Parents and grandparents buying online want a building toy for children of eight and over that still gets played with once it is built. Our brand needs a radio-controlled astronaut on tracks, built from elements of the common brick and beam system. The child builds it, drives it, poses it and takes it apart again. The elements must also serve for other tracked models.

It drives on hard floors and short carpet, turns on the spot and stops when the signal is lost. The arms hold whatever pose they are set in. The look is a white suit with a mirror-gold visor.

Sets travel singly by parcel. Most returns in this trade are dead drives, flat or damaged cells and lost pieces, so the drive must arrive tested and must not switch itself on in the box. Our 2.4 GHz handset and its USB Micro-B charging lead already exist.

The maker is a toy factory with moulding, toolmaking, printing, decorating, assembly and packing. It buys in electronics, metalwork, springs, textiles, cells and coatings.

| Item | Target or limit |
|---|---|
| Volume | 50,000 sets a year |
| Works cost | €13, for a €45 shop price |
| Size in display pose | 170 wide, 155 long, 240 mm high at most |
| Mass | 400 g at most |
| Speed on a hard floor | at least 0.18 m/s |
| Driving time per charge | 30 min |
| Supply | 3.7 V nominal, 3 W at most while driving |
| Tilt without falling, display pose | 20° |
| Held in a hand | 3 g accessory on a 3.2 mm bar |
| System sizes | pitch 8.0; plate 3.2, brick 9.6 high; stud 4.85; pin hole 4.9; cross axle 4.75; bar 3.2 mm |
| Safety | EN 71, EN IEC 62115; cell reached only with a tool |

**Design reasoning**

**A tall figure on a short base**

The brief asks for a figure up to 240 mm high that stays up at 20° of tilt, so I start with the tracks. The lower axles stand 96 mm apart and the track centres also 96 mm apart. I estimate the centre of mass at 103 mm above the floor. Half the wheelbase over that height gives atan(48/103) = 25°, and about 24° with the mass slightly off centre.

A flat track on two wheels would be simplest, but it puts the drive at the height of the lower axles, 14.9 mm up. The gearbox output sits 11.9 mm above the foot of its housing, which would leave 3 mm under the housing. That catches on carpet. I raise the driving gear 32 mm into a triangular track, and the housing's foot then clears the floor by 35 mm. The lowest parts between the tracks are then the slim base axles and their sleeves, 11 mm up.

One motor with a reversing clutch would save money, but the toy could then turn only one way, while backing. I use two motors, one to a track.

For the track itself, a one-piece rubber belt would grip better. It fits only one path, though, and these elements must serve other models. I choose snap-together acetal links, 45 a side at 6.36 mm pitch. The taut loop is 286.2 mm long on a path of about 285.7, so it needs no tensioner. To jump the driving gear's teeth it would need 287.7. Each link's hooks have a 1.2 mm mouth on a 1.4 mm bar, with rounded lips, so they snap on and come off by hand.

**Forty to one inside five studs**

At the 400 g limit, with all the weight on one track and a friction coefficient of 0.5, the track pulls 3.92 × 0.5 = 2.0 N. The driving gear carries the link bars at 10.3 mm radius, so it needs 20 mN m, plus the track's own friction.

A size 130 brushed motor is the cheapest that serves: 11,000 rpm free and 3.5 mN m stalled at 3.7 V. Three stages, 3 × 3.8 × 3.8, give 43.3 to 1. At 65% efficiency the output stalls at 3.5 × 43.3 × 0.65 = 98 mN m, and I rate it at 25 mN m running. At 20 mN m it loses a fifth of its speed and turns at 203 rpm. Ten links pass per turn, so the speed is 63.6 mm × 203 / 60 = 0.22 m/s.

A worm would replace most of the train. At perhaps 40% efficiency it would take about 1.6 times the current for the same work, and the half hour of driving would go.

The housing is 39.8 mm wide, five studs, and 36.6 inside. Each motor is 36.5 mm long over its shaft and rear boss, so two cannot lie end to end across it. They stand upright side by side, 15 mm thick each, and a crown gear turns the drive through the right angle. A 1.4 mm divider between the two trains takes the crown gears' thrust.

All gears in the housing are module 0.5. Acetal and nylon alternate, so every mesh pairs unlike plastics, which wear less on each other. At stall the last mesh carries 98 / 9.5 = 10.3 N over a 3.05 mm face. With a form factor of about 0.25 that is 27 MPa, which both plastics stand for a moment: acetal yields at about 60, moist nylon at about 40. The gears run on 2 mm steel pins or directly in the housing. Ball bearings would not fit the €13.

The output gear has a cross socket. Its axle also runs through three frame beams, the outermost 8 mm from the driving gear, centre to centre, so the track's pull goes into the frame and largely spares the gearbox. A stalled track pulls 98 / 10.3 = 9.5 N, or 4.75 N on each hook. At the hook's 0.8 × 2.4 mm section, bending gives 4.75 × 1.2 / 0.256 = 22 MPa and direct pull 2.5. The tight inner curve raises this to an estimated 32 MPa.

The cell is a protected 380 mAh lithium-polymer pouch. Driving takes about 0.7 A, so 0.38 / 0.7 = 0.54 h, at 2.6 W. It lies in a tray on the divider, walled off from the gears, with 0.6 mm left for swelling. A foam pad squeezed from 4.5 to 3.6 mm holds it there in a dropped parcel. A stalled motor takes 1.1 A until its own resettable fuse trips, and its bridge carries 1.8 A.

The power button lies flush with the face, among studs 1.8 mm high, so a flat carton wall cannot press it. A loose element in the box could, so the button needs a shipping cover, which isn't in the model yet. No wire leaves the housing. Motor and cell leads end in keyed plugs on the board's back, and the aerial hangs into the housing's foot.

**A body that can be lifted by the shoulders**

A body of stacked bricks alone would hang on stud friction whenever a child picks it up. I build four posts from cross axles and connectors instead, and stand them on two 12-pitch axles. On each side three pins and a half pin tie them to the drive housing, and two more pins hold a bent beam for the track frame. The chest is a shell of plates and slopes. It grips the housing's own studs, and its top plugs onto the two front posts. A block at the top of each post grips both the post and the shoulder yoke's lower axle, so the yoke cannot lean.

Cross holes are 4.8 mm and clear the 4.75 axle. They grip only on two narrow lands about 4.7 apart, so a child can pull the axles out again, with an estimated 10 to 20 N in connectors and beams. Four posts at 10 N each still carry the 4 N toy.

**Arms that stay up**

Motors in the arms would break the cost, so the joints are set by hand and hold by friction. Hinges would need two or three in a row to do what one ball does, each adding length and weight. I use balls at shoulder, elbow and wrist, held in forks whose seats are 0.2 mm smaller than the ball.

Reckoned as if straight out, the arm weighs an estimated 19 g at 50 mm, which is 9.3 mN m. The 3 g accessory at 100 mm adds 2.9. With an estimated 18 N of pinch and friction of 0.2, the system's small 5.9 mm ball would hold 2 × 18 × 0.2 × 2.95 = 21 mN m, which leaves little for a fork that relaxes with age. The shoulder therefore gets a 10.2 mm acetal ball, which holds 2 × 18 × 0.2 × 5.1 = 37 mN m. About the line through its jaws it holds only about a third of that, but there the arm's weight has a shorter lever. Elbow and wrist carry less and keep the small ball. A forearm held forward loads the elbow about that line too, where it holds only some 7 mN m. Whether this is enough has to be worked out for bent arms and relaxed forks, and the ball enlarged if not. Fingers, thumbs and visor are clips on 3.2 mm bars, and each finger ends in a socket for such a bar.

A plain 3.2 mm socket would fit the bar size for size. With 3.2 - 3.2 = 0 mm of pinch the bar could slip out of a lowered hand, and a closed tube moulded too tight splits. I therefore slit the tube into two jaws and let only a 3.14 mm lip at its mouth grip. Behind the lip the bore is 3.25 mm and clears the bar. Each jaw springs out 0.03 mm, 4.5 mm from its root. With a second moment of 2.8 mm⁴ and 2,200 MPa for ABS it presses with 3 × 2200 × 2.8 × 0.03 / 4.5³ = 6.1 N, at a stress of about 12 MPa. At a friction of 0.2 the socket holds 2 × 6.1 × 0.2 = 2.4 N. The accessory weighs 0.03 N, so a tenth of that grip would still do when the sprung ABS has relaxed over months.

**Moulds that hold a grip**

At 50,000 sets a year the links alone come to 4.5 million, so every plastic element is injection moulded in its own colour. Bricks, beams and housings are ABS, which is stiff and keeps its size. Axles, pins and links are acetal, which slides and springs. Studs, axles, pins, clips and finger sockets grip by only 0.05 to 0.09 mm, so their steel is tuned to 0.02. Deep walls get 0.6° of draft. On the small forks a slide behind each jaw draws out first, so the jaw can spring off the steel ball. The core of a finger socket draws last, when the mould's halves have freed the jaws. The visor is ABS, vacuum metallised, because gold-coloured plastic gives no mirror.

**Who builds what**

The factory builds the drive. Shafts, right-hand gears and motor go into the right half, followed by the divider, the left-hand gears and motor, and the left half with one screw. The cell goes into its tray. The face, with its board, lies beside the housing while the leads are plugged, the cell last, and then closes with two screws. Both outputs are tested.

The child adds posts and base, yoke, tracks, chest, pack, helmet and arms. The right front post partly covers the face's screws, so changing a cell means taking the drive out of the model.

**Check against the brief**

- Size: met. In display pose it is about 150 wide, 137 long and 214 mm high, within 170, 155 and 240.
- Mass: met by estimate, 350 g of 400, to be weighed.
- Speed: 0.22 m/s calculated, to be tested.
- Driving time: 32 minutes calculated on an estimated 0.7 A, too close to 30 to count as met. A full discharge has to be tested, and a larger cell fitted if it falls short.
- Supply: 2.6 W calculated at 3.7 V, but 0.7 × 4.2 = 2.9 W from a full cell. The current has to be measured, and the motors throttled if they pass 3 W.
- Tilt: about 24° estimated, to be tested.
- Short carpet: 11 mm of clearance, driving to be tested.
- Accessory: the finger's socket holds it by calculation, with 2.4 N against its 0.03 N. So does the shoulder with the arm straight out, at 12 of 37 mN m. Poses with a bent elbow aren't shown yet.
- Turning on the spot and stopping on lost signal: provided by two separate drives and by the controller, which puts the motor bridges to sleep. To be tested.
- System sizes: met, with pitch 8.0, plate 3.2, brick 9.6, stud 4.85, pin hole 4.9, cross axle 4.75 and bar 3.2 mm.
- Cell access: met, behind screws.
- Safety: not yet met, as nothing on the board blocks a reversed cell. EN 71 and EN IEC 62115 are to be tested, as are parcel drops.
- Volume: suits multi-cavity moulds.
- Cost: €13 isn't shown until moulding, bought parts and packing are priced. It is served by one motor type used twice, plain bearings, hand-set arms and repeated standard elements.

Some weak spots remain. Hard acetal treads may slip on smooth floors; if they do, their holes need rubber plugs. A charging plug thicker than about 5 mm needs the two blue tiles below the socket lifted off, so the brand must tell us how thick its plug is. The board has no guard against a reversed cell, so the factory must crimp red into pin 1 every time. A reversed cell can overheat and burn, so before release the board must get a tested guard that blocks it, in charging as well as in driving. A single transistor in the cell's lead isn't enough, since the charger's own voltage would switch it on with the cell reversed. A circuit that goes by the cell's polarity alone has to be worked out, and tried with the charging lead in and out. The model's board is still without this guard. The aerial's matching parts still need trimming on the first boards.

design.py (build123d, millimetres) builds the pieces and their assembly, and ends with product, the parts list, where each made piece names the folder of its shop programs. Its other words: bodies: what moves as one, the first standing still; joins: how the copies of a body hold; joints: a tree, each at 0 in the pose drawn; couples: gears, screws, belts and cables; rolls: how it runs on the floor; cables: drawn only; order: each copy with the way it comes from, and how far; show: about six seconds of the product at work; along: threaded on before the wire is fixed; yearly: how many are made in a year; spec: the ratings, loads, sizes and flows of such a product; drives: what moves each axis; tools: tool points with their payload. Part 1 of 3:

FILE: design.py
"""Tracked astronaut of building bricks, radio controlled: the upright build of a two-in-one kit."""

import math
from collections import namedtuple
from contextlib import contextmanager
from functools import cache

from build123d import *


# ---------------------------------------------------------------- the brick standard
# Studs, axles, pins, clips and finger sockets grip by 0.05 to 0.09, so their steel is tuned to 0.02, as in brick moulds; running fits and forks allow for 0.1.
U = 8.0  # stud and hole pitch
PLATE = 3.2  # a brick is three plates high
PLAY = 0.2  # between neighbouring elements
WALL = 1.5
ROOF = 1.2
STUD_D, STUD_H, STUD_BORE = 4.85, 1.8, 3.0
DIMPLE_D, DIMPLE_H = 2.8, 1.6  # under each stud of the large plate
STUD_ROOM = 2.0  # depth that an underside gives a stud
TUBE_D, TUBE_BORE, PEG_D = 6.54, 4.72, 3.2  # what a stud is pinched against
LEAD_IN = 0.2
DRAFT, BOSS_DRAFT = 0.6, 1.0
LIP = 2.0
FLANGE = 1.5  # of a bracket
HOLE_RISE = 5.8  # of a cross hole above a brick's base
RING_RISE = 6.0  # of a ring tile's sleeve
SIDE_RISE = 5.6  # of a side stud

# ---------------------------------------------------------------- the beam standard
BEAM_W, BEAM_T = 7.6, 7.8
HOLE_D, RECESS_D, RECESS_H = 4.9, 5.8, 0.8
AXLE_D, AXLE_RIB = 4.75, 1.84
CROSS_D, CROSS_RIB = 4.8, 1.88  # a cross hole clears its axle
CROSS_GRIP, LAND_W = 4.7, 0.6  # it grips only by a land at the end of two opposite arms, which spring the hub oval
RELIEF_W, RELIEF_WEB = 1.5, 1.0  # slots that run from two neighbouring cross holes toward each other
BUSH_SLOT = (4.6, 1.4)
PIN_D, LOOSE_PIN_D, PIN_BORE = 4.8, 4.7, 2.9
PIN_RIB_D, PIN_RIB_W, PIN_RIB_L = 4.98, 1.0, 3.6  # friction ribs, only where a slit lets the wall give
PIN_LIP_D, PIN_LIP_H, COLLAR_D, COLLAR_H = 5.3, 0.6, 5.6, 1.4
PIN_SLIT, PIN_SLIT_L = 1.0, 6.4
PEG_BORE = 3.14  # a half pin's hollow stud grips a plate's peg or a bar
SLEEVE_D, WAIST_D = 7.4, 6.6

# ---------------------------------------------------------------- bars, clips and balls
BAR_D, CLIP_BORE, CLIP_D, CLIP_W, CLIP_MOUTH = 3.2, 3.11, 5.3, 3.0, 2.75
HOLDER_D, HOLDER_FROM, HOLDER_L = 5.6, 4.6, 12.0
HOLDER_BORE, HOLDER_LIP, HOLDER_SLIT = 3.25, 3.14, 1.0  # the tube clears a 3.2 bar; only the lip at its mouth grips, on two jaws that the slit lets spring
FINGER_PITCH = 6.5
BIG_BALL, SMALL_BALL, BALL_NECK = 10.2, 5.9, 2.6
PINCH = 0.2  # a fork's seat is so much smaller than its ball, which keeps the jaws sprung apart
BIG_MOUTH, BIG_THROAT, RING_HOLE = 9.45, 6.7, 3.2  # between the jaws, and from the ball's centre to their root
SMALL_MOUTH, SMALL_THROAT, SMALL_FORK_W, SMALL_FORK_H, SMALL_REACH = 5.2, 3.5, 8.4, 5.2, 2.0

# ---------------------------------------------------------------- tracks
# Pulled taut the loop is 286.2 long, on a way of 285.7 to 285.8; to ride over the sprocket's tips it would need 287.7.
LINK_PITCH, LINKS = 6.36, 45  # from bar to bar under pull; a link takes two teeth of module 1
TREAD_W, TREAD_L, TREAD_UNDER, TREAD_TOP = 20.0, 4.8, 1.6, 2.6
TREAD_HOLE, TREAD_HOLE_PITCH = 3.0, 3.85
LINK_BAR, HOOK_BORE, HOOK_D, HOOK_MOUTH, HOOK_LIP_R = 1.4, 1.6, 3.2, 1.2, 0.3
HOOK_AT = LINK_PITCH - (HOOK_BORE - LINK_BAR) / 2
HOOK_W = 2.4  # two hooks bear a stalled motor's pull of 10 N
CHEEK_T, CHEEK_IN, HOOK_IN = 0.9, 2.0, 3.0
IDLER_TEETH, SPROCKET_TEETH, TRACK_MODULE, TRACK_FACE = 24, 20, 1.0, 3.6
TRACK_SHIFT, TRACK_ADDENDUM, TRACK_BACKLASH = 0.7, 0.6, 0.2  # the gaps seat the bars at the links' own pitch, 1.0 below the tips
IDLER_R = LINK_PITCH / 2 / math.sin(2 * math.pi / IDLER_TEETH)  # to the links' bars
SPROCKET_R = LINK_PITCH / 2 / math.sin(2 * math.pi / SPROCKET_TEETH)
TRACK_X = 6 * U
FRONT_Y, APEX_Y, REAR_Y = -3.5 * U, 3.5 * U, 8.5 * U
AXLE_Z = IDLER_R + TREAD_TOP  # every other height counts from the lower axles
APEX_Z = 4 * U

# ---------------------------------------------------------------- drive unit; its face is y = 0, heights count from the lower axles
UNIT_W, UNIT_FOOT, UNIT_HEAD = 5 * U - PLAY, 20.1, 107.9
UNIT_BACK, SHELL = 39.9, 1.6
STEP_Y, STEP_LOW, STEP_HIGH = 3 * PLATE, 40.1, 87.9  # both ends of the face stand back by one brick
SEAM_Y = STEP_Y + SHELL
FIRST_ROW = 28.0  # of the face's studs, and so of the chest
BUTTON_Z, BUTTON_W, BUTTON_TRAVEL = 67.5, 10.6, 0.3
BUTTON_PLAY, BUTTON_T, BUTTON_EAR = 0.3, 2.4, (1.0, 6.0, 1.2)  # the play keeps the face from pressing the switch
USB_Z, LAMP_X, PORT_X, PORT_Z = 58.5, 7.7, 12.0, 44.0  # the blue tiles lift off for a charging plug over 5 thick
PORT_NOTCH_D, PORT_NOTCHES = 1.2, (-0.4, 2.1)  # in the upper edge of each accessory window, and turned half round in the lower
PIN_SOCKETS = [(20, 40), (28, 40), (36, 48), (36, 64), (28, 104)]  # y, z in each side
STUD_SOCKET = (28, 88)  # shallow, beside the motor
CASE_SCREWS = [(15, 27), (15, 101), (34, 102)]  # the first two pass through the lid's lugs, the third through the divider
LUG_T, SCREW_SEAT_X = 2.8, -3.2
SCREW_D, SCREW_PILOT, SCREW_CLEAR, SCREW_HEAD = 2.2, 1.7, 2.5, 4.2
CASE_SCREW_L, BOARD_SCREW_L, BOSS_D = 13.0, 6.5, 5.2
BOARD_W, BOARD_H, BOARD_T, BOARD_Y, BOARD_Z = 35.0, 43.0, 1.2, 7.0, 64.0  # y of its parts' side, z of its middle
BOARD_BACK, BOARD_SCREW_X = BOARD_Y + BOARD_T, 14.0
SWITCH_W, SWITCH_H, PLUNGER_H = 6.0, 3.5, 0.8  # tact switch 6 x 6 x 4.3
CELL_W, CELL_T, CELL_L, CELL_Z = 20.0, 5.0, 42.0, 53.0  # 502040 pouch with its protection board
CELL_ROOM, CELL_SWELL = 0.5, 0.6  # round its edges, and between it and the lid
TRAY_Y, TRAY_T = SEAM_Y + CELL_SWELL + CELL_T, 1.1  # floor and walls of the cell's tray
CELL_LEAD_Z, TRAY_NOTCH = CELL_Z + CELL_L - 3, 4.5
PAD_W, PAD_H, PAD_T, PAD_Z = 20.0, 30.0, 4.5, 69.0  # squeezed to 3.6, it holds the cell in its tray, 2.8 off the socket's pins
USB_W, USB_T, USB_H, USB_PLAY = 8.0, 2.9, 7.0, 0.3  # USB 2.0 Micro-B, upright, over its flared mouth; flush with the face, so a plug 8.5 thick clears the studs
PORT_W, PORT_T, PORT_H, PORT_PITCH = 9.8, 3.4, 7.0, 2.0
JST_W, JST_T, JST_H, JST_PITCH, JST_PINS = 5.9, 4.5, 6.0, 2.0, 0.55  # JST PH, top entry; its pins stand so far off its middle
PLUG_FROM, PLUG_L, PLUG_W, PLUG_GRIP = 1.15, 6.85, 4.7, 0.06
LEAD_X = 14.2  # the lead sockets stand on the board's back, beside the cell
LEAD_SOCKETS = {"left motor": (LEAD_X, 70.6), "right motor": (-LEAD_X, 70.6), "cell": (LEAD_X, 57.2)}  # x, z
AERIAL_AT = (-15.5, 48.5)
LEAD_D, AERIAL_D = 1.0, 0.8  # 26 and 28 AWG

# ---------------------------------------------------------------- gear train, 3 x 3.8 x 3.8 = 43.3 to 1
MODULE, PINION_TEETH, CROWN_TEETH, WHEEL_TEETH = 0.5, 10, 30, 38
SHIFT, BACKLASH = 0.3, 0.06
CENTRES = MODULE * (PINION_TEETH + WHEEL_TEETH) / 2
MIDDLE_AT = (APEX_Y - 4, APEX_Z + math.sqrt(CENTRES**2 - 4**2))
CROWN_AT = (APEX_Y, 2 * MIDDLE_AT[1] - APEX_Z)
SHAFT_D, SHAFT_L, PILOT_L, GEAR_BORE = 2.0, 30.0, 20.0, 2.1  # the pilot is the short shaft under both output gears
PINION_BORE = 1.91  # pressed over the knurl of the motor's shaft
DIVIDER_T, DIVIDER_RIM = 1.4, 1.0  # the wall between the two trains, and how far its edge lies inside the housing's skin
GEAR_FROM, GEAR_ROOM, END_PLAY = DIVIDER_T / 2 + 0.05, 10.8, 0.15  # from the middle to the gears' thrust faces, and to the housing's bosses
JOURNAL_D, HUB_D, BORE_LEAD = 7.0, 3.9, 0.5
OUTPUT_GRIP = 4.66  # between the lands of the output gear's socket, whose nylon swells in air
MIDDLE_BACK, MIDDLE_FRONT, CROWN_BACK, OUTPUT_BACK = 1.1, 3.3, 3.8, 7.6  # faces of the wheels, from the middle
CROWN_TOOTH = [(7.3, 1.06, 0.4), (8.4, 1.6, 0.22)]  # at its inner and outer end: radius, width at the root, width at the tip
MOTOR_W, MOTOR_T, MOTOR_L, MOTOR_SHAFT_L = 20.0, 15.0, 25.0, 9.5  # size 130
NOSE_D, NOSE_L, TAIL_D, TAIL_L = 6.0, 1.6, 10.0, 2.0  # its two bosses, by which the saddles hold it
MOTOR_X, MOTOR_Z, PINION_L = (DIVIDER_T + MOTOR_T) / 2 + 0.1, CROWN_AT[1] + 15.6, 4.5
RIB_T, RIB_FROM = 1.3, 21.5  # the leads lie in front of the housing's ribs
SADDLES = (MOTOR_Z - 0.05 - RIB_T, MOTOR_Z + MOTOR_L + 0.05)
TAG_PITCH, TAG_Z, TAG_L = 6.0, 23.7, 1.5  # solder tags on a flat of the motor

# ---------------------------------------------------------------- torso and helmet
POST_X, SHOULDER_X, SHOULDER_Y, SHOULDER_Z = 3 * U, 6 * U, 2.5 * U, 18 * U
PACK_Y, PACK_Z = 5 * U, 13 * U
CHEST_PIN_X, CHEST_PIN_Z = 2 * U, 16 * U  # where the top of the chest is plugged onto the front posts
VISOR_R, VISOR_T, VISOR_LEAN = 24.0, 1.4, 51.0
VISOR_HINGE = (25.4, -5.8)  # along its rim and along its pole, from the dome's centre
HOSE_D, HOSE_RIB_D, HOSE_RIBS, HOSE_COLLAR_D, HOSE_PEG = 2.94, 3.8, 26, 5.6, 4.0
NOZZLE_D, NOZZLE_L = 6.8, 10.0
HOSE_WAY = [(-23.5, -13.6, 116), (-28.6, -11.4, 110), (-30.6, -5.5, 99.5), (-29, 2.5, 91.5), (-24, 14.2, 88)]

# ---------------------------------------------------------------- the pose: turns about x, y, z of each ball, and angles of the clips
POSE = {
    "right": dict(shoulder=(-4, -4, 0), elbow=(0, 5, -3), wrist=(-5, 18, 2), fingers=-20, thumb=35),
    "left": dict(shoulder=(-59, 5, -6), elbow=(-14, -6, 11), wrist=(74, -25, 0), fingers=32, thumb=29),
}
REACH = {  # from the pose until two elements meet; a ball without a turn goes all round
    "right shoulder": dict(tilt=[-88, 36], lean=[-15, 15]),
    "right elbow": dict(tilt=[-29, 29], lean=[-55, 58], turn=[-222, 28]),
    "right wrist": dict(tilt=[-29, 27], lean=[-60, 96]),
    "right camera": dict(tilt=[-29, 29], lean=[-38, 100]),
    "left shoulder": dict(tilt=[-11, 23], lean=[-17, 38]),
    "left elbow": dict(tilt=[-45, 13], lean=[-44, 84], turn=[-24, 192]),
    "left wrist": dict(tilt=[-53, 5], lean=[-58, 86]),
    "left camera": dict(tilt=[-29, 29], lean=[-95, 52]),
}
FINGER_REACH, THUMB_REACH, LAMP_REACH, COLLAR_REACH, VISOR_REACH = (-104, 99), (-99, 104), (-50, 99), (-49, 104), [0, 89]
COLLAR_ANGLE = -14

UP = (Align.CENTER, Align.CENTER, Align.MIN)
DOWN = (Align.CENTER, Align.CENTER, Align.MAX)
ALONG_X, ALONG_Y = (0, 90, 0), (90, 0, 0)


# ================================================================ features that the elements share
def span(n):
    """Outer length of an element of n studs."""
    return n * U - PLAY


def cells(nx, ny, z=0.0):
    """Middles of the stud places of an nx x ny element."""
    return [((i - (nx - 1) / 2) * U, (j - (ny - 1) / 2) * U, z) for i in range(nx) for j in range(ny)]


@cache
def stud(hollow=False):
    with BuildPart() as part:
        Cylinder(STUD_D / 2, STUD_H, align=UP)
        chamfer(part.edges().sort_by(Axis.Z)[-1], LEAD_IN)
        if hollow:
            Cylinder(STUD_BORE / 2, STUD_H, align=UP, mode=Mode.SUBTRACT)
    return part.part


@cache
def underside(nx, ny, depth):
    """The room under an element, between its walls and round its tubes or pegs."""
    taper = DRAFT if depth > PLATE else 0
    with BuildPart() as room:
        with BuildSketch():
            Rectangle(span(nx) - 2 * WALL, span(ny) - 2 * WALL)
        extrude(amount=depth, taper=taper)
        if nx * ny > 1:
            tubes = min(nx, ny) > 1
            with BuildSketch():
                with GridLocations(U, U, max(nx - 1, 1), max(ny - 1, 1)):
                    Circle((TUBE_D if tubes else PEG_D) / 2)
                    if taper and not tubes:  # a web ties each tall peg to the walls
                        Rectangle(1.0, U, rotation=0 if nx > 1 else 90)
            extrude(amount=depth, taper=-taper, mode=Mode.SUBTRACT)
            if tubes:
                with BuildSketch():
                    with GridLocations(U, U, nx - 1, ny - 1):
                        Circle(TUBE_BORE / 2)
                extrude(amount=depth, taper=taper)
    return room.part


def blank(nx, ny, height):
    """The outer body of a square element; deep ones have draft."""
    with BuildPart() as part:
        with BuildSketch():
            Rectangle(span(nx), span(ny))
        extrude(amount=height, taper=DRAFT if height > PLATE else 0)
    return part.part


@cache
def recess():
    """Where a pin's collar or lip lies: drafted, below a face at z = 0."""
    with BuildPart() as part:
        with BuildSketch(Plane.XY.offset(-RECESS_H)):
            Circle(RECESS_D / 2)
        extrude(amount=2 * RECESS_H, taper=-3)
    return part.part


@cache
def pin_hole():
    """Pin hole of the beam standard along z, with a recess at each end."""
    with BuildPart() as hole:
        Cylinder(HOLE_D / 2, U)
        with Locations((0, 0, BEAM_T / 2), Location((0, 0, -BEAM_T / 2), (180, 0, 0))):
            add(recess())
        Box(U, U, U, mode=Mode.INTERSECT)
    return hole.part


@cache
def cross(d=CROSS_D, rib=CROSS_RIB, grip=CROSS_GRIP):
    """Section of a cross hole, whose arms along y end in lands, or of an axle, which has none."""
    with BuildSketch() as section:
        Rectangle(d + 1, rib)
        Rectangle(rib, d + 1)
        Circle(d / 2, mode=Mode.INTERSECT)
        if grip:
            with BuildSketch(mode=Mode.SUBTRACT):
                Rectangle(LAND_W, d + 1)
                Circle(grip / 2, mode=Mode.SUBTRACT)
    return section.sketch


@cache
def cross_hole(length=U, grip=CROSS_GRIP):
    with BuildPart() as hole:
        extrude(cross(grip=grip), amount=length / 2, both=True)
    return hole.part


@cache
def flared_cross_hole():
    """Cross hole through a beam, with a lead-in at each end."""
    with BuildPart() as hole:
        extrude(cross(), amount=BEAM_T / 2 - RECESS_H)
        loft([Plane.XY.offset(BEAM_T / 2 - RECESS_H) * cross(), Plane.XY.offset(U / 2) * cross(CROSS_D + LEAD_IN, CROSS_RIB + LEAD_IN, CROSS_GRIP + LEAD_IN)], ruled=True)
        mirror(about=Plane.XY)
    return hole.part


@cache
def clip_section():
    """C-clip for a 3.2 bar, its mouth toward -x."""
    with BuildSketch() as section:
        Circle(CLIP_D / 2)
        Circle(CLIP_BORE / 2, mode=Mode.SUBTRACT)
        Polygon((0, CLIP_MOUTH / 2), (-1.3, CLIP_MOUTH / 2), (-3, CLIP_MOUTH / 2 + 0.7), (-3, -CLIP_MOUTH / 2 - 0.7), (-1.3, -CLIP_MOUTH / 2), (0, -CLIP_MOUTH / 2), align=None, mode=Mode.SUBTRACT)
    return section.sketch


# ================================================================ plates, bricks and tiles
@cache
def block(nx, ny, plates=1, studs=True):
    height = plates * PLATE
    with BuildPart() as part:
        add(blank(nx, ny, height))
        chamfer(part.faces().sort_by(Axis.Z)[-1].edges(), LEAD_IN)
        add(underside(nx, ny, height - ROOF), mode=Mode.SUBTRACT)
        if studs:
            with Locations(*cells(nx, ny, height)):
                add(stud())
    return part.part


def tile(nx, ny):
    return block(nx, ny, studs=False)


def dimpled(nx, ny):
    """Plate that is cored out under each stud."""
    with BuildPart() as part:
        add(block(nx, ny))
        with Locations(*cells(nx, ny, PLATE - ROOF)):
            Cone(DIMPLE_D / 2, DIMPLE_D / 2 - 0.1, DIMPLE_H, align=UP, mode=Mode.SUBTRACT)
    return part.part


def make_inverted_tile():
    """Tile 2 x 2 with a smooth underside and studs on top."""
    with BuildPart() as part:
        add(blank(2, 2, PLATE))
        chamfer(part.faces().sort_by(Axis.Z)[0].edges(), LEAD_IN)
        with Locations(*cells(2, 2, PLATE)):
            add(stud(hollow=True))
    return part.part


def make_side_stud_brick():
    """Brick 1 x 2 with two studs on its +y side."""
    with BuildPart() as part:
        add(block(2, 1, 3))
        with Locations(*[Location((x, U / 2, SIDE_RISE), (-90, 0, 0)) for x in (-U / 2, U / 2)]):
            add(stud(hollow=True))
            Cylinder(STUD_D / 2, 0.5, align=DOWN)
    return part.part


def make_axle_brick():
    """Brick 1 x 2 with a cross hole along y."""
    with BuildPart() as part:
        add(blank(2, 1, 3 * PLATE))
        add(underside(2, 1, HOLE_RISE - 3.4), mode=Mode.SUBTRACT)
        with BuildSketch():
            with GridLocations(9.6, 1, 2, 1):
                Rectangle(3.0, span(1) - 2 * WALL - LEAD_IN)
        extrude(amount=3 * PLATE - ROOF, taper=DRAFT, mode=Mode.SUBTRACT)
        with Locations(Location((0, 0, HOLE_RISE), ALONG_Y)):
            add(cross_hole(), mode=Mode.SUBTRACT)
        with Locations(*cells(2, 1, 3 * PLATE)):
            add(stud(hollow=True))
    return part.part


def make_grille():
    """Tile 1 x 2 with three bars; the studs under it show through the slots."""
    with BuildPart() as part:
        add(tile(2, 1))
        with Locations((0, 0, PLATE - ROOF)):
            with GridLocations(1, 3.2, 1, 2):
                Box(span(2), 1.6, ROOF, align=UP, mode=Mode.SUBTRACT)
    return part.part


def round_body():
    with BuildPart() as part:
        Cylinder(span(1) / 2, PLATE, align=UP)
        chamfer(part.edges().sort_by(Axis.Z)[-1], LEAD_IN)
        Cylinder((STUD_D - 0.05) / 2, STUD_ROOM, align=UP, mode=Mode.SUBTRACT)
    return part.part


def make_round_tile():
    return round_body()


def make_round_plate():
    with BuildPart() as part:
        add(round_body())
        with Locations((0, 0, PLATE)):
            add(stud(hollow=True))
    return part.part


def make_ring_tile():
    """Tile 1 x 1 that carries a pin sleeve along y."""
    with BuildPart() as part:
        add(tile(1, 1))
        with BuildSketch(Plane.XZ):
            with Locations((0, RING_RISE)):
                Circle(SLEEVE_D / 2)
                Rectangle(SLEEVE_D - LEAD_IN, RING_RISE - STUD_ROOM - 0.5, align=(Align.CENTER, Align.MAX))
        extrude(amount=BEAM_T / 2, both=True)
        add(blank(1, 1, 4 * PLATE), mode=Mode.INTERSECT)
        with Locations(Location((0, 0, RING_RISE), ALONG_Y)):
            add(pin_hole(), mode=Mode.SUBTRACT)
    return part.part


def bracket(nx, rows, way):
    """Plate 1 x nx with a flange on its +y side, which holds rows of studs and rises (way 1) or hangs (-1)."""
    foot = 0 if way > 0 else PLATE - span(rows)
    with BuildPart() as part:
        add(block(nx, 1))
        with Locations((0, U / 2 - 0.5, 0)):
            Box(span(nx), 1, PLATE, align=(Align.CENTER, Align.MIN, Align.MIN))
        with BuildSketch(Plane.XY.offset(foot if way > 0 else PLATE)):
            with Locations((0, U / 2 + 0.1 + FLANGE / 2)):
                Rectangle(span(nx), FLANGE)
        extrude(amount=way * span(rows), taper=DRAFT)
        with Locations(*[Location(p, (-90, 0, 0)) for p in flange_studs(nx, rows, way)]):
            add(stud(hollow=True))
            Cylinder(STUD_D / 2, 0.5, align=DOWN)
    return part.part


def flange_studs(nx, rows, way):
    return [(x, U / 2 + 0.1 + FLANGE, (0 if way > 0 else PLATE) + way * (k + 0.5) * U) for x, _, _ in cells(nx, 1) for k in range(rows)]


# ================================================================ slopes: each falls toward +x
def sloped(side, nx, ny, height):
    """An element's blank, cut to a side outline."""
    with BuildPart() as part:
        add(blank(nx, ny, height))
        extrude(Plane.XZ * side, amount=ny * U, both=True, mode=Mode.INTERSECT)
    return part.part


def under_slope(side, nx, ny, height, drop):
    """The room under a slope: it follows the outline, drop lower, and leaves every stud its place."""
    with BuildPart() as room:
        add(underside(nx, ny, max(height - ROOF, STUD_ROOM)))
        with BuildSketch(Plane.XZ):
            add(Pos(0, -drop) * side)
            Rectangle(nx * U, 2 * STUD_ROOM)
        extrude(amount=ny * U, both=True, mode=Mode.INTERSECT)
    return room.part


def ramp(nx, flat, height, low=LIP):
    """Side outline: level for flat studs, then straight down to the lip."""
    with BuildSketch() as side:
        Polygon((-nx * U / 2, -5), (nx * U / 2, -5), (nx * U / 2, low), ((flat - nx / 2) * U, height), (-nx * U / 2 - 1, height), align=None)
    return side.sketch


def bow(nx, height):
    """Side outline: an arc that starts level and falls to the lip."""
    with BuildSketch() as side:
        with BuildLine():
            TangentArc((-nx * U / 2, height), (nx * U / 2, LIP), tangent=(1, 0))
            Polyline((nx * U / 2, LIP), (nx * U / 2, -5), (-nx * U / 2, -5), (-nx * U / 2, height))
        make_face()
    return side.sketch


def slope(ny):
    """Slope 45, a brick high, with a row of studs."""
    side = ramp(2, 1, 3 * PLATE)
    with BuildPart() as part:
        add(sloped(side, 2, ny, 3 * PLATE))
        add(under_slope(side, 2, ny, 3 * PLATE, 1.8), mode=Mode.SUBTRACT)
        with Locations(*cells(2, ny, 3 * PLATE)[:ny]):
            add(stud())
    return part.part


def make_step_slope():
    """Slope 45 whose stud stands one plate high, in a step."""
    side = ramp(2, 1, 3 * PLATE)
    with BuildPart() as part:
        add(sloped(side, 2, 1, 3 * PLATE))
        with BuildSketch(Plane.XZ):
            Polygon((-U, PLATE), (0.1, PLATE), (0.2, 3 * PLATE), (-U, 3 * PLATE), align=None)
        extrude(amount=U, both=True, mode=Mode.SUBTRACT)
        with Locations((-U / 2, 0)):
            add(underside(1, 1, STUD_ROOM), mode=Mode.SUBTRACT)
        with Locations((U / 2, 0)):
            add(under_slope(Pos(-U / 2, 0) * side, 1, 1, 3 * PLATE, 1.8), mode=Mode.SUBTRACT)
        with Locations((-U / 2, 0, PLATE)):
            add(stud())
    return part.part


def make_roof_slope():
    """Slope 45 without a stud, whose level half roofs a neighbour two plates high."""
    side = ramp(2, 1, 3 * PLATE)
    with BuildPart() as part:
        add(sloped(side, 2, 1, 3 * PLATE))
        with BuildSketch(Plane.XZ):
            Polygon((-U, 0), (0.1, 0), (0.0, 2 * PLATE), (-U, 2 * PLATE), align=None)
        extrude(amount=U, both=True, mode=Mode.SUBTRACT)
        with Locations((-U / 2, 0, 2 * PLATE)):
            add(underside(1, 1, STUD_ROOM), mode=Mode.SUBTRACT)
        with Locations((U / 2, 0)):
            add(under_slope(Pos(-U / 2, 0) * side, 1, 1, 3 * PLATE, 1.8), mode=Mode.SUBTRACT)
    return part.part


def make_ridge_slope():
    """Slope 30, 1 x 2, two plates high."""
    side = ramp(1, 0, 2 * PLATE)
    with BuildPart() as part:
        add(sloped(side, 1, 2, 2 * PLATE))
        add(under_slope(side, 1, 2, 2 * PLATE, 1.6), mode=Mode.SUBTRACT)
    return part.part


def curved_slope(ny, corner=0):
    """Curved slope, two long; its high half sits one plate higher. corner: the side (+1, -1) that is cut away to a wedge."""
    with BuildPart() as part:
        add(sloped(bow(2, 2 * PLATE), 2, ny, 2 * PLATE))
        with Locations((-U / 2, 0)):
            Box(U + PLAY, ny * U, PLATE, align=UP, mode=Mode.SUBTRACT)
        with Locations((-U / 2, 0, PLATE), *([] if corner else [(U / 2, 0, 0)])):
            add(underside(1, ny, STUD_ROOM - 0.1), mode=Mode.SUBTRACT)
        if corner:
            with BuildSketch(Plane.XY.offset(-1)):
                Polygon((0, corner * U / 2), (U, -corner * 3), (U + 1, -corner * 3), (U + 1, corner * U), (0, corner * U), align=None)
            extrude(amount=3 * PLATE, taper=-DRAFT, dir=(0, 0, 1), mode=Mode.SUBTRACT)
    return part.part


def make_inverted_slope():
    """Curved slope 2 x 2 for an underside: drawn bow up, with its studs pointing down."""
    with BuildPart() as part:
        add(sloped(bow(2, 2 * PLATE), 2, 2, 2 * PLATE))
        with Locations((-U / 2, 0)):
            Box(U + PLAY, 2 * U, PLATE, align=UP, mode=Mode.SUBTRACT)
        with Locations(*[Location((x, y, PLATE if x < 0 else 0), (180, 0, 0)) for x, y, _ in cells(2, 2)]):
            add(stud(hollow=True))
    return part.part


def long_slope(ny):
    """Curved slope, three long and a brick high."""
    side = bow(3, 3 * PLATE)
    with BuildPart() as part:
        add(sloped(side, 3, ny, 3 * PLATE))
        add(under_slope(side, 3, ny, 3 * PLATE, 1.4), mode=Mode.SUBTRACT)
    return part.part


def wedge(hand):
    """Wedge 4 x 2 with one stud; its flank on the hand (+1, -1) side slopes off and tapers to the tip."""
    side, top = ramp(4, 1, 3 * PLATE, LIP + 0.4), 3 * PLATE
    with BuildPart() as part:
        with Locations((0, -hand * U / 2)):
            add(sloped(side, 4, 1, top))
        with BuildSketch(Plane.YZ.offset(-span(4) / 2 + 0.1)):
            Polygon((-hand * 0.5, 0), (hand * 7.9, 0), (hand * 7.8, LIP), (-hand * 0.2, top), (-hand * 0.5, top), align=None)
        with BuildSketch(Plane.YZ.offset(-U)):
            Polygon((-hand * 0.5, 0), (hand * 7.9, 0), (hand * 7.8, LIP), (-hand * 0.2, top), (-hand * 0.5, top), align=None)
        with BuildSketch(Plane.YZ.offset(2 * U - 0.4)):
            Polygon((-hand * 0.5, 0), (hand * 0.3, 0), (hand * 0.2, LIP), (-hand * 0.2, LIP + 0.5), (-hand * 0.5, LIP + 0.5), align=None)
        loft(ruled=True)
        with Locations((0, -hand * U / 2)):
            add(under_slope(side, 4, 1, top, 1.4), mode=Mode.SUBTRACT)
        with Locations((-1.5 * U, hand * U / 2)):
            add(underside(1, 1, STUD_ROOM), mode=Mode.SUBTRACT)
        with Locations((-1.5 * U, -hand * U / 2, top)):
            add(stud())
    return part.part


def make_arch():
    """Brick 1 x 2, six plates high, rounded off toward +x, with a ledge and a stud on its other side."""
    radius, top = 2 * U - 0.1, 6 * PLATE
    with BuildSketch() as side:
        with Locations((-U, top - radius)):
            Circle(radius)
            Rectangle(radius, top, align=(Align.MIN, Align.MAX))
    with BuildPart() as part:
        add(sloped(side.sketch, 2, 1, top))
        with Locations((-1.5 * U + 0.25, 0, 4 * PLATE)):
            Box(span(1) + 0.5, span(1) - 0.4, PLATE, align=UP)
        add(under_slope(Pos(-1.2, 0) * side.sketch, 2, 1, top, 1.2), mode=Mode.SUBTRACT)
        with Locations((-1.5 * U, 0, 4 * PLATE)):
            add(underside(1, 1, STUD_ROOM), mode=Mode.SUBTRACT)
        with Locations((-1.5 * U, 0, 5 * PLATE)):
            add(stud())
    return part.part


# ================================================================ balls, forks, handles and clips: all but the clips reach out toward +y
def fork(ball, mouth, throat, width, height, back, ahead):
    """Two springy jaws round a ball at the origin; the ball snaps in from +y and sits in a dimple of each."""
    with BuildPart() as part:
        with BuildSketch():
            with Locations((0, (ahead - back) / 2)):
                Rectangle(width, back + ahead)
            fillet(vertices().group_by(Axis.Y)[-1], 1.0)
            with Locations((0, ball - throat)):
                SlotOverall(2 * ball, mouth, rotation=90, mode=Mode.SUBTRACT)
        extrude(amount=height / 2, both=True)
        Sphere((ball - PINCH) / 2, rotation=(0, 0, 90), mode=Mode.SUBTRACT)
    return part.part


def fork_plate(nx, ny):
    with BuildPart() as part:
        add(block(nx, ny))
        with Locations((0, (ny + 1) * U / 2, PLATE / 2)):
            add(fork(SMALL_BALL, SMALL_MOUTH, SMALL_THROAT, SMALL_FORK_W, SMALL_FORK_H, U / 2 - 0.1, SMALL_REACH))
        with Locations((0, ny * U / 2 - 0.2, 0)):
            Box(span(1) - 1, 1, PLATE - LEAD_IN, align=UP)
    return part.part


def make_ball_plate():
    with BuildPart() as part:
        add(block(2, 1))
        with Locations((0, U, PLATE / 2)):
            Sphere(SMALL_BALL / 2)
            Cylinder(BALL_NECK / 2, U / 2 + 0.6, rotation=ALONG_Y, align=UP)
    return part.part


def make_fork_brick():
    """Brick 2 x 2 with a fork for the shoulder ball; each jaw is a ring."""
    with BuildPart() as part:
        add(block(2, 2, 3))
        with Locations((0, 2 * U, 1.5 * PLATE)):
            add(fork(BIG_BALL, BIG_MOUTH, BIG_THROAT, span(2) - 0.4, 6.4, U + 0.5, 3.2))
            Cylinder(RING_HOLE / 2, 2 * U, rotation=ALONG_X, mode=Mode.SUBTRACT)
    return part.part


def make_shoulder_ball():
    with BuildPart() as part:
        Sphere(BIG_BALL / 2)
        Box(BIG_BALL, BIG_BALL, BEAM_T, mode=Mode.INTERSECT)
        add(cross_hole(), mode=Mode.SUBTRACT)
    return part.part


def handle(bar_length, post_x, post_t, root):
    """A 3.2 bar along x, one pitch from the studs, on two posts."""
    with BuildPart() as part:
        with Locations((0, U, PLATE / 2)):
            Cylinder(BAR_D / 2, bar_length, rotation=ALONG_X)
        for side in (1, -1):
            with BuildSketch(Plane.YZ.offset(side * post_x)):
                with Locations((U, PLATE / 2)):
                    Circle(BAR_D / 2 + 0.7)
                    Rectangle(U - root, PLATE - 2 * LEAD_IN, align=(Align.MAX, Align.CENTER))
            extrude(amount=post_t / 2, both=True)
    return part.part


def make_handle_plate():
    with BuildPart() as part:
        add(block(2, 1))
        add(handle(2 * FINGER_PITCH + CLIP_W + 2 * PLAY, FINGER_PITCH / 2, FINGER_PITCH - CLIP_W - 2 * PLAY, 3.0))
        with Locations((0, U, PLATE / 2)):  # a bead keeps each outer clip on the bar
            with GridLocations(2 * FINGER_PITCH + CLIP_W + 2 * PLAY + 0.9, 1, 2, 1):
                Cylinder(BAR_D / 2 + 0.5, 0.9, rotation=ALONG_X)
    return part.part


def make_round_handle_plate():
    with BuildPart() as part:
        add(make_round_plate())
        add(handle(CLIP_W + 1, CLIP_W / 2 + PLAY + 0.7, 1.4, 2.2))
    return part.part


def make_bar_holder():
    """Finger, thumb or lamp: a clip about z, and a tube for a 3.2 bar along +x."""
    with BuildPart() as part:
        with BuildSketch():
            add(clip_section())
            with Locations((CLIP_BORE / 2 + 0.3, 0)):
                Rectangle(HOLDER_FROM - 1, 3.6, align=(Align.MIN, Align.CENTER))
        extrude(amount=CLIP_W / 2, both=True)
        with BuildSketch(Plane.YZ.offset(HOLDER_FROM)):
            RectangleRounded(HOLDER_D, HOLDER_D, 2.4)
        extrude(amount=HOLDER_L - HOLDER_FROM)
        with BuildSketch():
            Polygon((HOLDER_FROM + ROOF, 0), (HOLDER_L, 0), (HOLDER_L, HOLDER_LIP / 2 + LEAD_IN), (HOLDER_L - LEAD_IN, HOLDER_LIP / 2), (HOLDER_L - 0.8, HOLDER_LIP / 2),
                    (HOLDER_L - 1.0, HOLDER_BORE / 2), (HOLDER_FROM + ROOF, HOLDER_BORE / 2), align=None)
        revolve(axis=Axis.X, mode=Mode.SUBTRACT)
        with Locations((HOLDER_L, 0)):  # the slit ends in the cross hole
            Box(2 * (HOLDER_L - HOLDER_FROM - 2.4), HOLDER_SLIT, U, mode=Mode.SUBTRACT)
        with Locations((HOLDER_FROM + 2.4, 0)):
            Cylinder(0.8, U, mode=Mode.SUBTRACT)
    return part.part


# ================================================================ beams, connectors, axles and pins
def beam(*runs, crossed=(), thick=BEAM_T):
    """Beam through rows of holes; each run is its first and last hole in pitches. crossed: the holes that grip an axle."""
    with BuildPart() as part:
        with BuildSketch():
            for a, b in runs:
                with Locations(((a[0] + b[0]) * U / 2, (a[1] + b[1]) * U / 2)):
                    SlotCenterToCenter(math.dist(a, b) * U, BEAM_W, rotation=0 if a[1] == b[1] else 90)
        extrude(amount=thick / 2, both=True, taper=DRAFT)
        for i, j in beam_holes(*runs):
            with Locations((i * U, j * U)):
                add(flared_cross_hole() if (i, j) in crossed else pin_hole(), mode=Mode.SUBTRACT)
        for i, j in (hole for hole in crossed if (hole[0] + 1, hole[1]) in crossed):
            with BuildSketch():
                with Locations(((i + 0.5) * U, j * U)):
                    Rectangle(U, RELIEF_W)
                    Rectangle(RELIEF_WEB, U, mode=Mode.SUBTRACT)
            extrude(amount=thick / 2, both=True, taper=-DRAFT, mode=Mode.SUBTRACT)
    return part.part


def beam_holes(*runs):
    return sorted({(i, j) for a, b in runs for i in range(a[0], b[0] + 1) for j in range(a[1], b[1] + 1)})


def axle_rod(length):
    """Cross axle along x, with a lead-in at each end."""
    with BuildPart() as part:
        Cylinder(AXLE_D / 2 + 0.2, length, rotation=ALONG_X)
        chamfer(part.edges().filter_by(GeomType.CIRCLE), 0.7)
        extrude(Plane.YZ * cross(AXLE_D, AXLE_RIB, grip=None), amount=length, both=True, mode=Mode.INTERSECT)
    return part.part


def axle(n):
    return axle_rod(span(n))


@cache
def friction_ribs():
    """Two thin ribs along x, on the sides that a slit lets spring, with a ramp at each end."""
    with BuildPart() as part:
        Cylinder(PIN_RIB_D / 2, PIN_RIB_L, rotation=ALONG_X)
        chamfer(part.edges().filter_by(GeomType.CIRCLE), LEAD_IN)
        Box(U, U, PIN_RIB_W, mode=Mode.INTERSECT)
    return part.part


@cache
def pin_end(n, d):
    """A pin's springy end, from its collar at x = 0 through n beams; its lips fade toward the slit, so that they pass the hole, and snap into the far recess."""
    length = n * U - PLAY / 2
    windows = [(k + 0.6) * U for k in range(n - 1)]  # a long pin is slotted in the beams that its lips pass
    with BuildPart() as part:
        with BuildSketch():
            Polygon((0, 0), (length, 0), (length, d / 2 - LEAD_IN), (length - LEAD_IN, d / 2), (COLLAR_H / 2, d / 2), (COLLAR_H / 2, COLLAR_D / 2), (0, COLLAR_D / 2), align=None)
        revolve(axis=Axis.X)
        with BuildSketch(Plane.YZ.offset(length - PIN_LIP_H)) as lip:
            SlotOverall(PIN_LIP_D, d - 0.3)
        extrude(amount=LEAD_IN)
        extrude(lip.sketch, amount=-RECESS_H / 2, taper=45)
        with BuildSketch(Plane.YZ.offset(length - PIN_LIP_H + LEAD_IN)):
            SlotOverall(PIN_LIP_D, d - 0.3)
        extrude(amount=PIN_LIP_H - LEAD_IN, taper=40)
        if d == PIN_D:
            with Locations(*[(x, 0) for x in (*windows, length - RECESS_H - LEAD_IN - PIN_RIB_L / 2)]):
                add(friction_ribs())
        with BuildSketch(Plane.YZ):
            Circle(PIN_BORE / 2)
        extrude(amount=length, taper=-DRAFT, mode=Mode.SUBTRACT)
        with Locations((length, 0)):
            Box(2 * PIN_SLIT_L, PIN_SLIT, U, mode=Mode.SUBTRACT)
        for x in windows:
            with Locations((x, 0)):
                Box(U - PIN_SLIT, PIN_SLIT, U, mode=Mode.SUBTRACT)
    return part.part


def friction_pin(n):
    """One beam on the -x side of its collar, n on the other."""
    with BuildPart() as part:
        add(pin_end(n, PIN_D))
        add(pin_end(1, PIN_D), rotation=(0, 0, 180))
    return part.part


def make_half_pin():
    """A pin toward +x, a hollow stud toward -x."""
    with BuildPart() as part:
        add(pin_end(1, PIN_D))
        Cylinder((TUBE_BORE + 0.06) / 2, STUD_H, rotation=ALONG_X, align=DOWN)
        Cylinder(PEG_BORE / 2, STUD_H, rotation=ALONG_X, align=DOWN, mode=Mode.SUBTRACT)
    return part.part


def make_axle_pin():
    """A pin that runs free toward +x, a cross axle toward -x."""
    with BuildPart() as part:
        add(pin_end(1, LOOSE_PIN_D))
        Cylinder(COLLAR_D / 2, COLLAR_H / 2, rotation=ALONG_X, align=UP)
        with Locations((-span(1) / 2 + 0.3, 0)):
            add(axle_rod(span(1) + 0.6))
    return part.part


def make_bush():
    with BuildPart() as part:
        Cylinder(WAIST_D / 2, BEAM_T, rotation=ALONG_X)
        with GridLocations(BEAM_T - 1.2, 1, 2, 1):
            Cylinder(BEAM_W / 2, 1.2, rotation=ALONG_X)
        add(cross_hole(), rotation=ALONG_X, mode=Mode.SUBTRACT)
        with BuildSketch():
            SlotOverall(*BUSH_SLOT)
        extrude(amount=U, both=True, mode=Mode.SUBTRACT)
    return part.part


def make_round_connector():
    """Sleeve for two pins, with a slot across its middle."""
    with BuildPart() as part:
        Cylinder(BEAM_T / 2, span(2), rotation=ALONG_X)
        Cylinder(HOLE_D / 2, span(2), rotation=ALONG_X, mode=Mode.SUBTRACT)
        with GridLocations(span(2), 1, 2, 1):
            Cylinder(RECESS_D / 2, 2 * RECESS_H, rotation=ALONG_X, mode=Mode.SUBTRACT)
        Box(1.6, 3.4, U, mode=Mode.SUBTRACT)
    return part.part


def make_axle_connector():
    with BuildPart() as part:
        with BuildSketch(Plane.YZ):
            Circle(BEAM_W / 2)
            Rectangle(BEAM_W - 0.4, BEAM_W + 1, mode=Mode.INTERSECT, rotation=45)
            Rectangle(BEAM_W + 1, BEAM_W - 0.4, mode=Mode.INTERSECT, rotation=45)
            add(cross(), mode=Mode.SUBTRACT)
        extrude(amount=span(2) / 2, both=True)
    return part.part


def hub_connector(sockets=(), stubs=()):
    """A pin hole along z, with axle sockets or axle stubs toward +x (1) and -x (-1)."""
    with BuildPart() as part:
        with BuildSketch():
            Circle(BEAM_W / 2)
        extrude(amount=BEAM_T / 2, both=True, taper=DRAFT)
        for way in sockets + stubs:
            with BuildSketch(Plane.YZ):
                Circle(SLEEVE_D / 2)
            extrude(amount=way * (span(3) if way in sockets else span(1)) / 2)
        for way in sockets:
            with Locations(Location((way * U, 0, 0), ALONG_X)):
                add(cross_hole(), mode=Mode.SUBTRACT)
        for way in stubs:
            with Locations((way * (U - 0.5), 0)):
                add(axle_rod(span(1) + 1))
        add(pin_hole(), mode=Mode.SUBTRACT)
    return part.part


def square_block(bore):
    """A bore along z, and one pitch toward +x a cross hole along y."""
    with BuildPart() as part:
        with BuildSketch():
            Circle(BEAM_W / 2)
            Rectangle(2 * U, BEAM_W, align=(Align.MIN, Align.CENTER))
        extrude(amount=BEAM_T / 2, both=True, taper=DRAFT)
        with BuildSketch(Plane.XZ):
            with Locations((U, 0)):
                Circle(BEAM_T / 2)
                Rectangle(2 * U, BEAM_T, align=(Align.MAX, Align.CENTER))
        extrude(amount=U, both=True, mode=Mode.INTERSECT)
        with Locations(Location((U, 0, 0), ALONG_Y)):
            add(cross_hole(), mode=Mode.SUBTRACT)
        add(bore, mode=Mode.SUBTRACT)
    return part.part


def make_cross_block():
    return square_block(pin_hole())


def make_axle_block():
    """Both its holes grip an axle, so that neither turns."""
    return square_block(flared_cross_hole())


# ================================================================ visor and hose
def make_visor():
    """Half sphere, pole up, with two clips behind its rim."""
    along, behind = VISOR_HINGE
    with BuildPart() as part:
        with BuildSketch(Plane.XZ):
            Circle(VISOR_R)
            Circle(VISOR_R - VISOR_T, mode=Mode.SUBTRACT)
            Rectangle(VISOR_R, VISOR_R, align=Align.MIN, mode=Mode.INTERSECT)
        revolve(axis=Axis.Z, revolution_arc=360)
        with BuildSketch(Plane.XY.offset(0.2)):
            with Locations((0, along - 3.2)):
                Rectangle(span(3), 5.6)
            Circle(VISOR_R - VISOR_T + 0.05, mode=Mode.SUBTRACT)
        extrude(amount=-3.0)
        for x in (-FINGER_PITCH, FINGER_PITCH):
            with BuildSketch(Plane.YZ.offset(x)):
                with Locations((along, behind)):
                    add(clip_section(), rotation=90)
                    with Locations((-CLIP_D / 2, 0)):
                        Rectangle(CLIP_D / 2 - 0.4, 3.4, align=Align.MIN)
                    Circle(CLIP_BORE / 2, mode=Mode.SUBTRACT)
            extrude(amount=CLIP_W / 2, both=True)
    return part.part


def hose_line():
    return Spline(*HOSE_WAY, tangents=((-1, 0, 0), (0, 1, 0)))


def make_hose():
    """Ribbed hose as it hangs, solid and only an ornament, with a 3.2 bar at each end and a collar near the lower one."""
    line = hose_line()
    with BuildPart() as part:
        with BuildSketch(line ^ 0):
            Circle(HOSE_D / 2)
        sweep(path=line)
        with Locations(line ^ 0):
            Cylinder(BAR_D / 2, HOSE_PEG, align=DOWN)
        with Locations(line ^ 1):
            Cylinder(BAR_D / 2, HOSE_PEG, align=UP)
        with Locations(*[line ^ (0.03 + 0.75 * k / (HOSE_RIBS - 1)) for k in range(HOSE_RIBS)]):
            Cylinder(HOSE_RIB_D / 2, 0.7)
        with Locations(line ^ 0.84):
            Cylinder(HOSE_COLLAR_D / 2, 3)
    return part.part


def make_nozzle():
    """Cone on a stud, whose tip takes the hose's bar; nothing flows through it."""
    with BuildPart() as part:
        with BuildSketch(Plane.XZ):
            Polygon((STUD_D / 2 - 0.025, 0), (NOZZLE_D / 2, 0), (NOZZLE_D / 2 - 0.1, NOZZLE_L - 3), (2.4, NOZZLE_L - 0.2), (PIN_BORE / 2, NOZZLE_L - 0.2),
                    (PIN_BORE / 2, NOZZLE_L - 4), (STUD_D / 2 - 0.1, NOZZLE_L - 5), (STUD_D / 2 - 0.025, STUD_ROOM), align=None)
        revolve(axis=Axis.Z)
    return part.part


# ================================================================ gears and track
@cache
def teeth(module, count, shift=0.0, backlash=BACKLASH, addendum=1.0):
    """Outline of a 20 degree involute gear, with a tooth on +x."""
    pitch, involute = module * count / 2, lambda a: math.tan(a) - a
    base, root, tip = pitch * math.cos(math.radians(20)), pitch - module * (1.25 - shift), pitch + module * (addendum + shift)
    half = lambda r: (math.pi / 2 + 2 * shift * math.tan(math.radians(20)) - backlash / module) / count + involute(math.radians(20)) - involute(math.acos(min(base / r, 1)))
    start = max(base, root)
    at = lambda k, r, side: (r * math.cos(2 * math.pi * k / count + side * half(r)), r * math.sin(2 * math.pi * k / count + side * half(r)))
    edges = []
    for k in range(count):
        for side in (-1, 1):
            edges.append(Edge.make_three_point_arc(at(k, start, side), at(k, (start + tip) / 2, side), at(k, tip, side)))
            if root < base:
                edges.append(Edge.make_line(at(k, root, side), at(k, base, side)))
        edges += [Edge.make_line(at(k, tip, -1), at(k, tip, 1)), Edge.make_line(at(k, root, 1), at(k + 1, root, -1))]
    outline = Face(Wire(edges))
    return outline if outline.normal_at().Z > 0 else -outline


def pinion_teeth():
    return teeth(MODULE, PINION_TEETH, SHIFT, addendum=0.85)


def wheel_teeth():
    return teeth(MODULE, WHEEL_TEETH, -SHIFT, addendum=0.9)


def track_gear(count, hole_circle, hole_d):
    """Gear of module 1 on a cross axle; every second gap takes a link's bar."""
    with BuildPart() as part:
        extrude(teeth(TRACK_MODULE, count, TRACK_SHIFT, TRACK_BACKLASH, TRACK_ADDENDUM), amount=TRACK_FACE / 2, both=True)
        Cylinder(WAIST_D / 2, BEAM_T)
        with PolarLocations(hole_circle, 4, 45):
            Cylinder(hole_d / 2, U, mode=Mode.SUBTRACT)
        add(cross_hole(), mode=Mode.SUBTRACT)
    return part.part


def make_idler_gear():
    return track_gear(IDLER_TEETH, 6.6, HOLE_D)


def make_sprocket_gear():
    return track_gear(SPROCKET_TEETH, 5.6, 3.2)


def hook_room():
    """Bore and mouth of a link's hook; the lips are rounded inside and flared outside, so that the bar goes both ways."""
    with BuildSketch() as section:
        Circle(HOOK_BORE / 2)
        Polygon((HOOK_MOUTH / 2, 0), (-HOOK_MOUTH / 2, 0), (-HOOK_MOUTH / 2, -HOOK_BORE / 2), (-HOOK_MOUTH, -HOOK_D / 2 - LEAD_IN), (HOOK_MOUTH, -HOOK_D / 2 - LEAD_IN), (HOOK_MOUTH / 2, -HOOK_BORE / 2), align=None)
        fillet(vertices().filter_by_position(Axis.Y, -HOOK_BORE / 2 - 0.01, -0.1), HOOK_LIP_R)
    return section.sketch


def make_track_link():
    """Its bar lies along x at the origin, its hooks one pitch toward +y, its tread toward +z."""
    edge, depth, root = (HOOK_AT - TREAD_L) / 2, -1.2, HOOK_AT - HOOK_D / 2 - 0.2
    with BuildPart() as part:
        with BuildSketch(Plane.XY.offset(TREAD_UNDER)):
            with Locations((0, HOOK_AT / 2)):
                Rectangle(TREAD_W, TREAD_L)
                with GridLocations(TREAD_HOLE_PITCH, 1, 5, 1):
                    Circle(TREAD_HOLE / 2, mode=Mode.SUBTRACT)
        extrude(amount=TREAD_TOP - TREAD_UNDER)
        Cylinder(LINK_BAR / 2, 2 * (HOOK_IN + HOOK_W), rotation=ALONG_X)
        for side in (1, -1):
            with BuildSketch(Plane.YZ.offset(side * CHEEK_IN)):
                Circle(-depth)
                Polygon((0, depth), (4.2, depth), (4.2, TREAD_UNDER), (edge, TREAD_UNDER), (edge, 0), (0, 0), align=None)
            extrude(amount=side * CHEEK_T)
            with BuildSketch(Plane.YZ.offset(side * (CHEEK_IN + CHEEK_T))):
                Polygon((2, depth), (4.2, depth), (4.2, TREAD_UNDER), (2, TREAD_UNDER), align=None)
            extrude(amount=side * (HOOK_IN - CHEEK_IN - CHEEK_T))
            with BuildSketch(Plane.YZ.offset(side * HOOK_IN)):
                Polygon((2, depth), (root, depth), (root, TREAD_UNDER), (2, TREAD_UNDER), align=None)
            extrude(amount=side * CHEEK_T)
            with BuildSketch(Plane.YZ.offset(side * HOOK_IN)):
                Polygon((root, depth), (HOOK_AT, depth), (HOOK_AT, 0), (HOOK_AT - edge, TREAD_UNDER), (root, TREAD_UNDER), align=None)
                with Locations((HOOK_AT, 0)):
                    Circle(HOOK_D / 2)
                    add(hook_room(), mode=Mode.SUBTRACT)
            extrude(amount=side * HOOK_W)
    return part.part


# ================================================================ inside the drive unit: each gear's z runs outward from the unit's middle
@cache
def shaft_bore(d, mouth, end):
    """A gear's bore along z, with a lead-in at its mouth."""
    with BuildPart() as bore:
        with BuildSketch(Plane.XZ):
            Polygon((0, mouth), (d / 2 + LEAD_IN, mouth), (d / 2, mouth + LEAD_IN), (d / 2, end), (0, end), align=None)
        revolve(axis=Axis.Z)
    return bore.part


def make_motor_pinion():
    with BuildPart() as part:
        extrude(pinion_teeth(), amount=PINION_L)
        add(shaft_bore(PINION_BORE, 0, PINION_L), mode=Mode.SUBTRACT)
    return part.part


def make_crown_gear():
    """Pinion inside, crown wheel outside; the crown's teeth face the motor's pinion, whose thrust its hub takes to the divider."""
    datum = MOTOR_X - MODULE * (PINION_TEETH / 2 + SHIFT)
    root, tip, end = datum - 1.25 * MODULE, datum + MODULE, GEAR_ROOM - END_PLAY
    with BuildPart() as part:
        with Locations((0, 0, GEAR_FROM)):
            Cylinder(HUB_D / 2, MIDDLE_BACK - GEAR_FROM, align=UP)
        extrude(Plane.XY.offset(MIDDLE_BACK) * pinion_teeth(), amount=CROWN_BACK - MIDDLE_BACK)
        with Locations((0, 0, CROWN_BACK)):
            Cylinder(MODULE * CROWN_TEETH / 2 + 1.0, root - CROWN_BACK, align=UP)
        with BuildPart(mode=Mode.PRIVATE) as tooth:
            for radius, foot, land in CROWN_TOOTH:
                with BuildSketch(Plane.YZ.offset(radius)):
                    Polygon((-foot / 2, root), (foot / 2, root), (land / 2, tip), (-land / 2, tip), align=None)
            loft(ruled=True)
        with PolarLocations(0, CROWN_TEETH):
            add(tooth.part)
        with BuildSketch(Plane.XY.offset(root)):
            Circle(2.1)
        extrude(amount=end - root, taper=DRAFT)
        add(shaft_bore(GEAR_BORE, GEAR_FROM, end), mode=Mode.SUBTRACT)
    return part.part

def make_middle_gear():
    end = GEAR_ROOM - END_PLAY
    with BuildPart() as part:
        with Locations((0, 0, GEAR_FROM)):
            Cylinder(HUB_D / 2, MIDDLE_BACK - GEAR_FROM, align=UP)
        extrude(Plane.XY.offset(MIDDLE_BACK) * wheel_teeth(), amount=MIDDLE_FRONT - MIDDLE_BACK)
        extrude(Plane.XY.offset(MIDDLE_FRONT) * pinion_teeth(), amount=end - MIDDLE_FRONT)
        add(shaft_bore(GEAR_BORE, GEAR_FROM, end), mode=Mode.SUBTRACT)
    return part.part


def make_output_gear():
    """Its journal runs in the housing's side and has the socket for a cross axle; its spigot runs on the pilot shaft."""
    inner, outer, end, slope = OUTPUT_BACK, GEAR_ROOM - END_PLAY, UNIT_W / 2 - 0.1, math.tan(math.radians(DRAFT))
    spigot, journal = HUB_D / 2 - slope * (inner - GEAR_FROM), JOURNAL_D / 2 - slope * (end - outer)
    with BuildPart() as part:
        extrude(Plane.XY.offset(inner) * wheel_teeth(), amount=outer - inner)
        with BuildSketch(Plane.XZ):
            Polygon((0, GEAR_FROM), (spigot, GEAR_FROM), (HUB_D / 2, inner), (JOURNAL_D / 2, outer), (journal, end - BORE_LEAD), (journal - 0.3, end), (0, end), align=None)
        revolve(axis=Axis.Z)
        with Locations((0, 0, end - U / 2)):
            add(cross_hole(grip=OUTPUT_GRIP), mode=Mode.SUBTRACT)
        add(shaft_bore(GEAR_BORE, GEAR_FROM, PILOT_L / 2 + 0.3), mode=Mode.SUBTRACT)
    return part.part


def motor_section(more=0.0):
    with BuildSketch() as section:
        Circle(MOTOR_W / 2 + more)
        Rectangle(MOTOR_T + 2 * more, MOTOR_W + 2, mode=Mode.INTERSECT)
    return section.sketch


def make_motor_can():
    with BuildPart() as part:
        extrude(motor_section(), amount=-MOTOR_L)
        Cylinder(NOSE_D / 2, NOSE_L, align=UP)
        with Locations((0, 0, -MOTOR_L)):
            Cylinder(TAIL_D / 2, TAIL_L, align=DOWN)
        with Locations((MOTOR_T / 2, 0, -TAG_Z)):
            with GridLocations(1, TAG_PITCH, 1, 2):
                Box(2 * TAG_L, 0.4, 1.6)
        with Locations((0, 0, NOSE_L)):
            Cylinder(SHAFT_D / 2 + 0.03, MOTOR_L, align=DOWN, mode=Mode.SUBTRACT)
    return part.part


def make_motor_shaft():
    with BuildPart() as part:
        with Locations((0, 0, MOTOR_SHAFT_L)):
            Cylinder(SHAFT_D / 2, MOTOR_SHAFT_L + MOTOR_L - 1.7, align=DOWN)
    return part.part


def dowel(length):
    with BuildPart() as part:
        Cylinder(SHAFT_D / 2, length, align=UP)
        chamfer(part.edges().filter_by(GeomType.CIRCLE), LEAD_IN)
    return part.part


def make_gear_shaft():
    return dowel(SHAFT_L)


def make_pilot_shaft():
    return dowel(PILOT_L)


def tapping_screw(length):
    with BuildPart() as part:
        with BuildSketch(Plane.XZ):
            Polygon((0, -length), (0.2, -length), (SCREW_D / 2, 1.76 - length), (SCREW_D / 2, 0), (SCREW_HEAD / 2, 0), (SCREW_HEAD / 2, 1.06), (1.4, 1.83), (0, 1.83), align=None)
        revolve(axis=Axis.Z)
    return part.part


def make_case_screw():
    return tapping_screw(CASE_SCREW_L)


def make_board_screw():
    return tapping_screw(BOARD_SCREW_L)


def make_cell():
    with BuildPart() as part:
        Box(CELL_W, CELL_T, CELL_L, align=(Align.CENTER, Align.MIN, Align.MIN))
        fillet(part.edges().filter_by(Axis.Z), 1.0)
    return part.part


def make_foam_pad():
    with BuildPart() as part:
        Box(PAD_W, PAD_T, PAD_H, align=(Align.CENTER, Align.MIN, Align.CENTER))
    return part.part


def board_outline():
    x, y = BOARD_W / 2, BOARD_H / 2
    return [(-x, -y), (x, -y), (x, y), (-x, y)]


def make_board():
    with BuildPart() as part:
        with BuildSketch():
            Polygon(*board_outline(), align=None)
            fillet(vertices(), 1.0)
            with GridLocations(2 * BOARD_SCREW_X, 1, 2, 1):
                Circle(SCREW_CLEAR / 2, mode=Mode.SUBTRACT)
        extrude(amount=BOARD_T)
    return part.part


def make_switch_body():
    with BuildPart() as part:
        Box(SWITCH_W, SWITCH_W, SWITCH_H, align=UP)
        with Locations((0, 0, 1.0)):
            Cylinder(1.8, SWITCH_H, align=UP, mode=Mode.SUBTRACT)
    return part.part


def make_switch_plunger():
    with BuildPart() as part:
        with Locations((0, 0, 1.0 + BUTTON_TRAVEL)):
            Cylinder(1.75, SWITCH_H + PLUNGER_H - 1.0 - BUTTON_TRAVEL, align=UP)
    return part.part


def make_usb_socket():
    """Shell and tongue of a USB 2.0 Micro-B socket."""
    with BuildPart() as part:
        with BuildSketch():
            RectangleRounded(USB_W, USB_T, 0.7)
        extrude(amount=USB_H)
        with BuildSketch(Plane.XY.offset(USB_H)):
            Rectangle(6.9, 1.85)
            chamfer(vertices().group_by(Axis.Y)[0], 0.75)
            with Locations((0, 0.3)):
                Rectangle(5.0, 0.6, mode=Mode.SUBTRACT)
        extrude(amount=-3.5, mode=Mode.SUBTRACT)
    return part.part


def make_accessory_socket():
    """Shrouded header with four pins."""
    with BuildPart() as part:
        Box(PORT_W, PORT_T, PORT_H, align=UP)
        with BuildSketch(Plane.XY.offset(PORT_H)):
            Rectangle(PORT_W - 1, PORT_T - 1)
            with GridLocations(PORT_PITCH, 1, 4, 1):
                Rectangle(0.5, 0.5, mode=Mode.SUBTRACT)
        extrude(amount=-4, mode=Mode.SUBTRACT)
    return part.part


def plug_section(width):
    """Keyed section of a JST PH plug."""
    with BuildSketch(Plane.XY.offset(PLUG_FROM)) as section:
        Rectangle(width, JST_T - 1.2)
        Rectangle(1.0, JST_T / 2 - 0.3, align=(Align.CENTER, Align.MAX))
    return section.sketch


def make_lead_socket():
    """Its pins stand in a row along x, its mouth opens toward +z."""
    with BuildPart() as part:
        Box(JST_W, JST_T, JST_H, align=UP)
        extrude(plug_section(PLUG_W - PLUG_GRIP), amount=PLUG_L, mode=Mode.SUBTRACT)
    return part.part


def make_lead_plug():
    with BuildPart() as part:
        extrude(plug_section(PLUG_W), amount=PLUG_L)
    return part.part
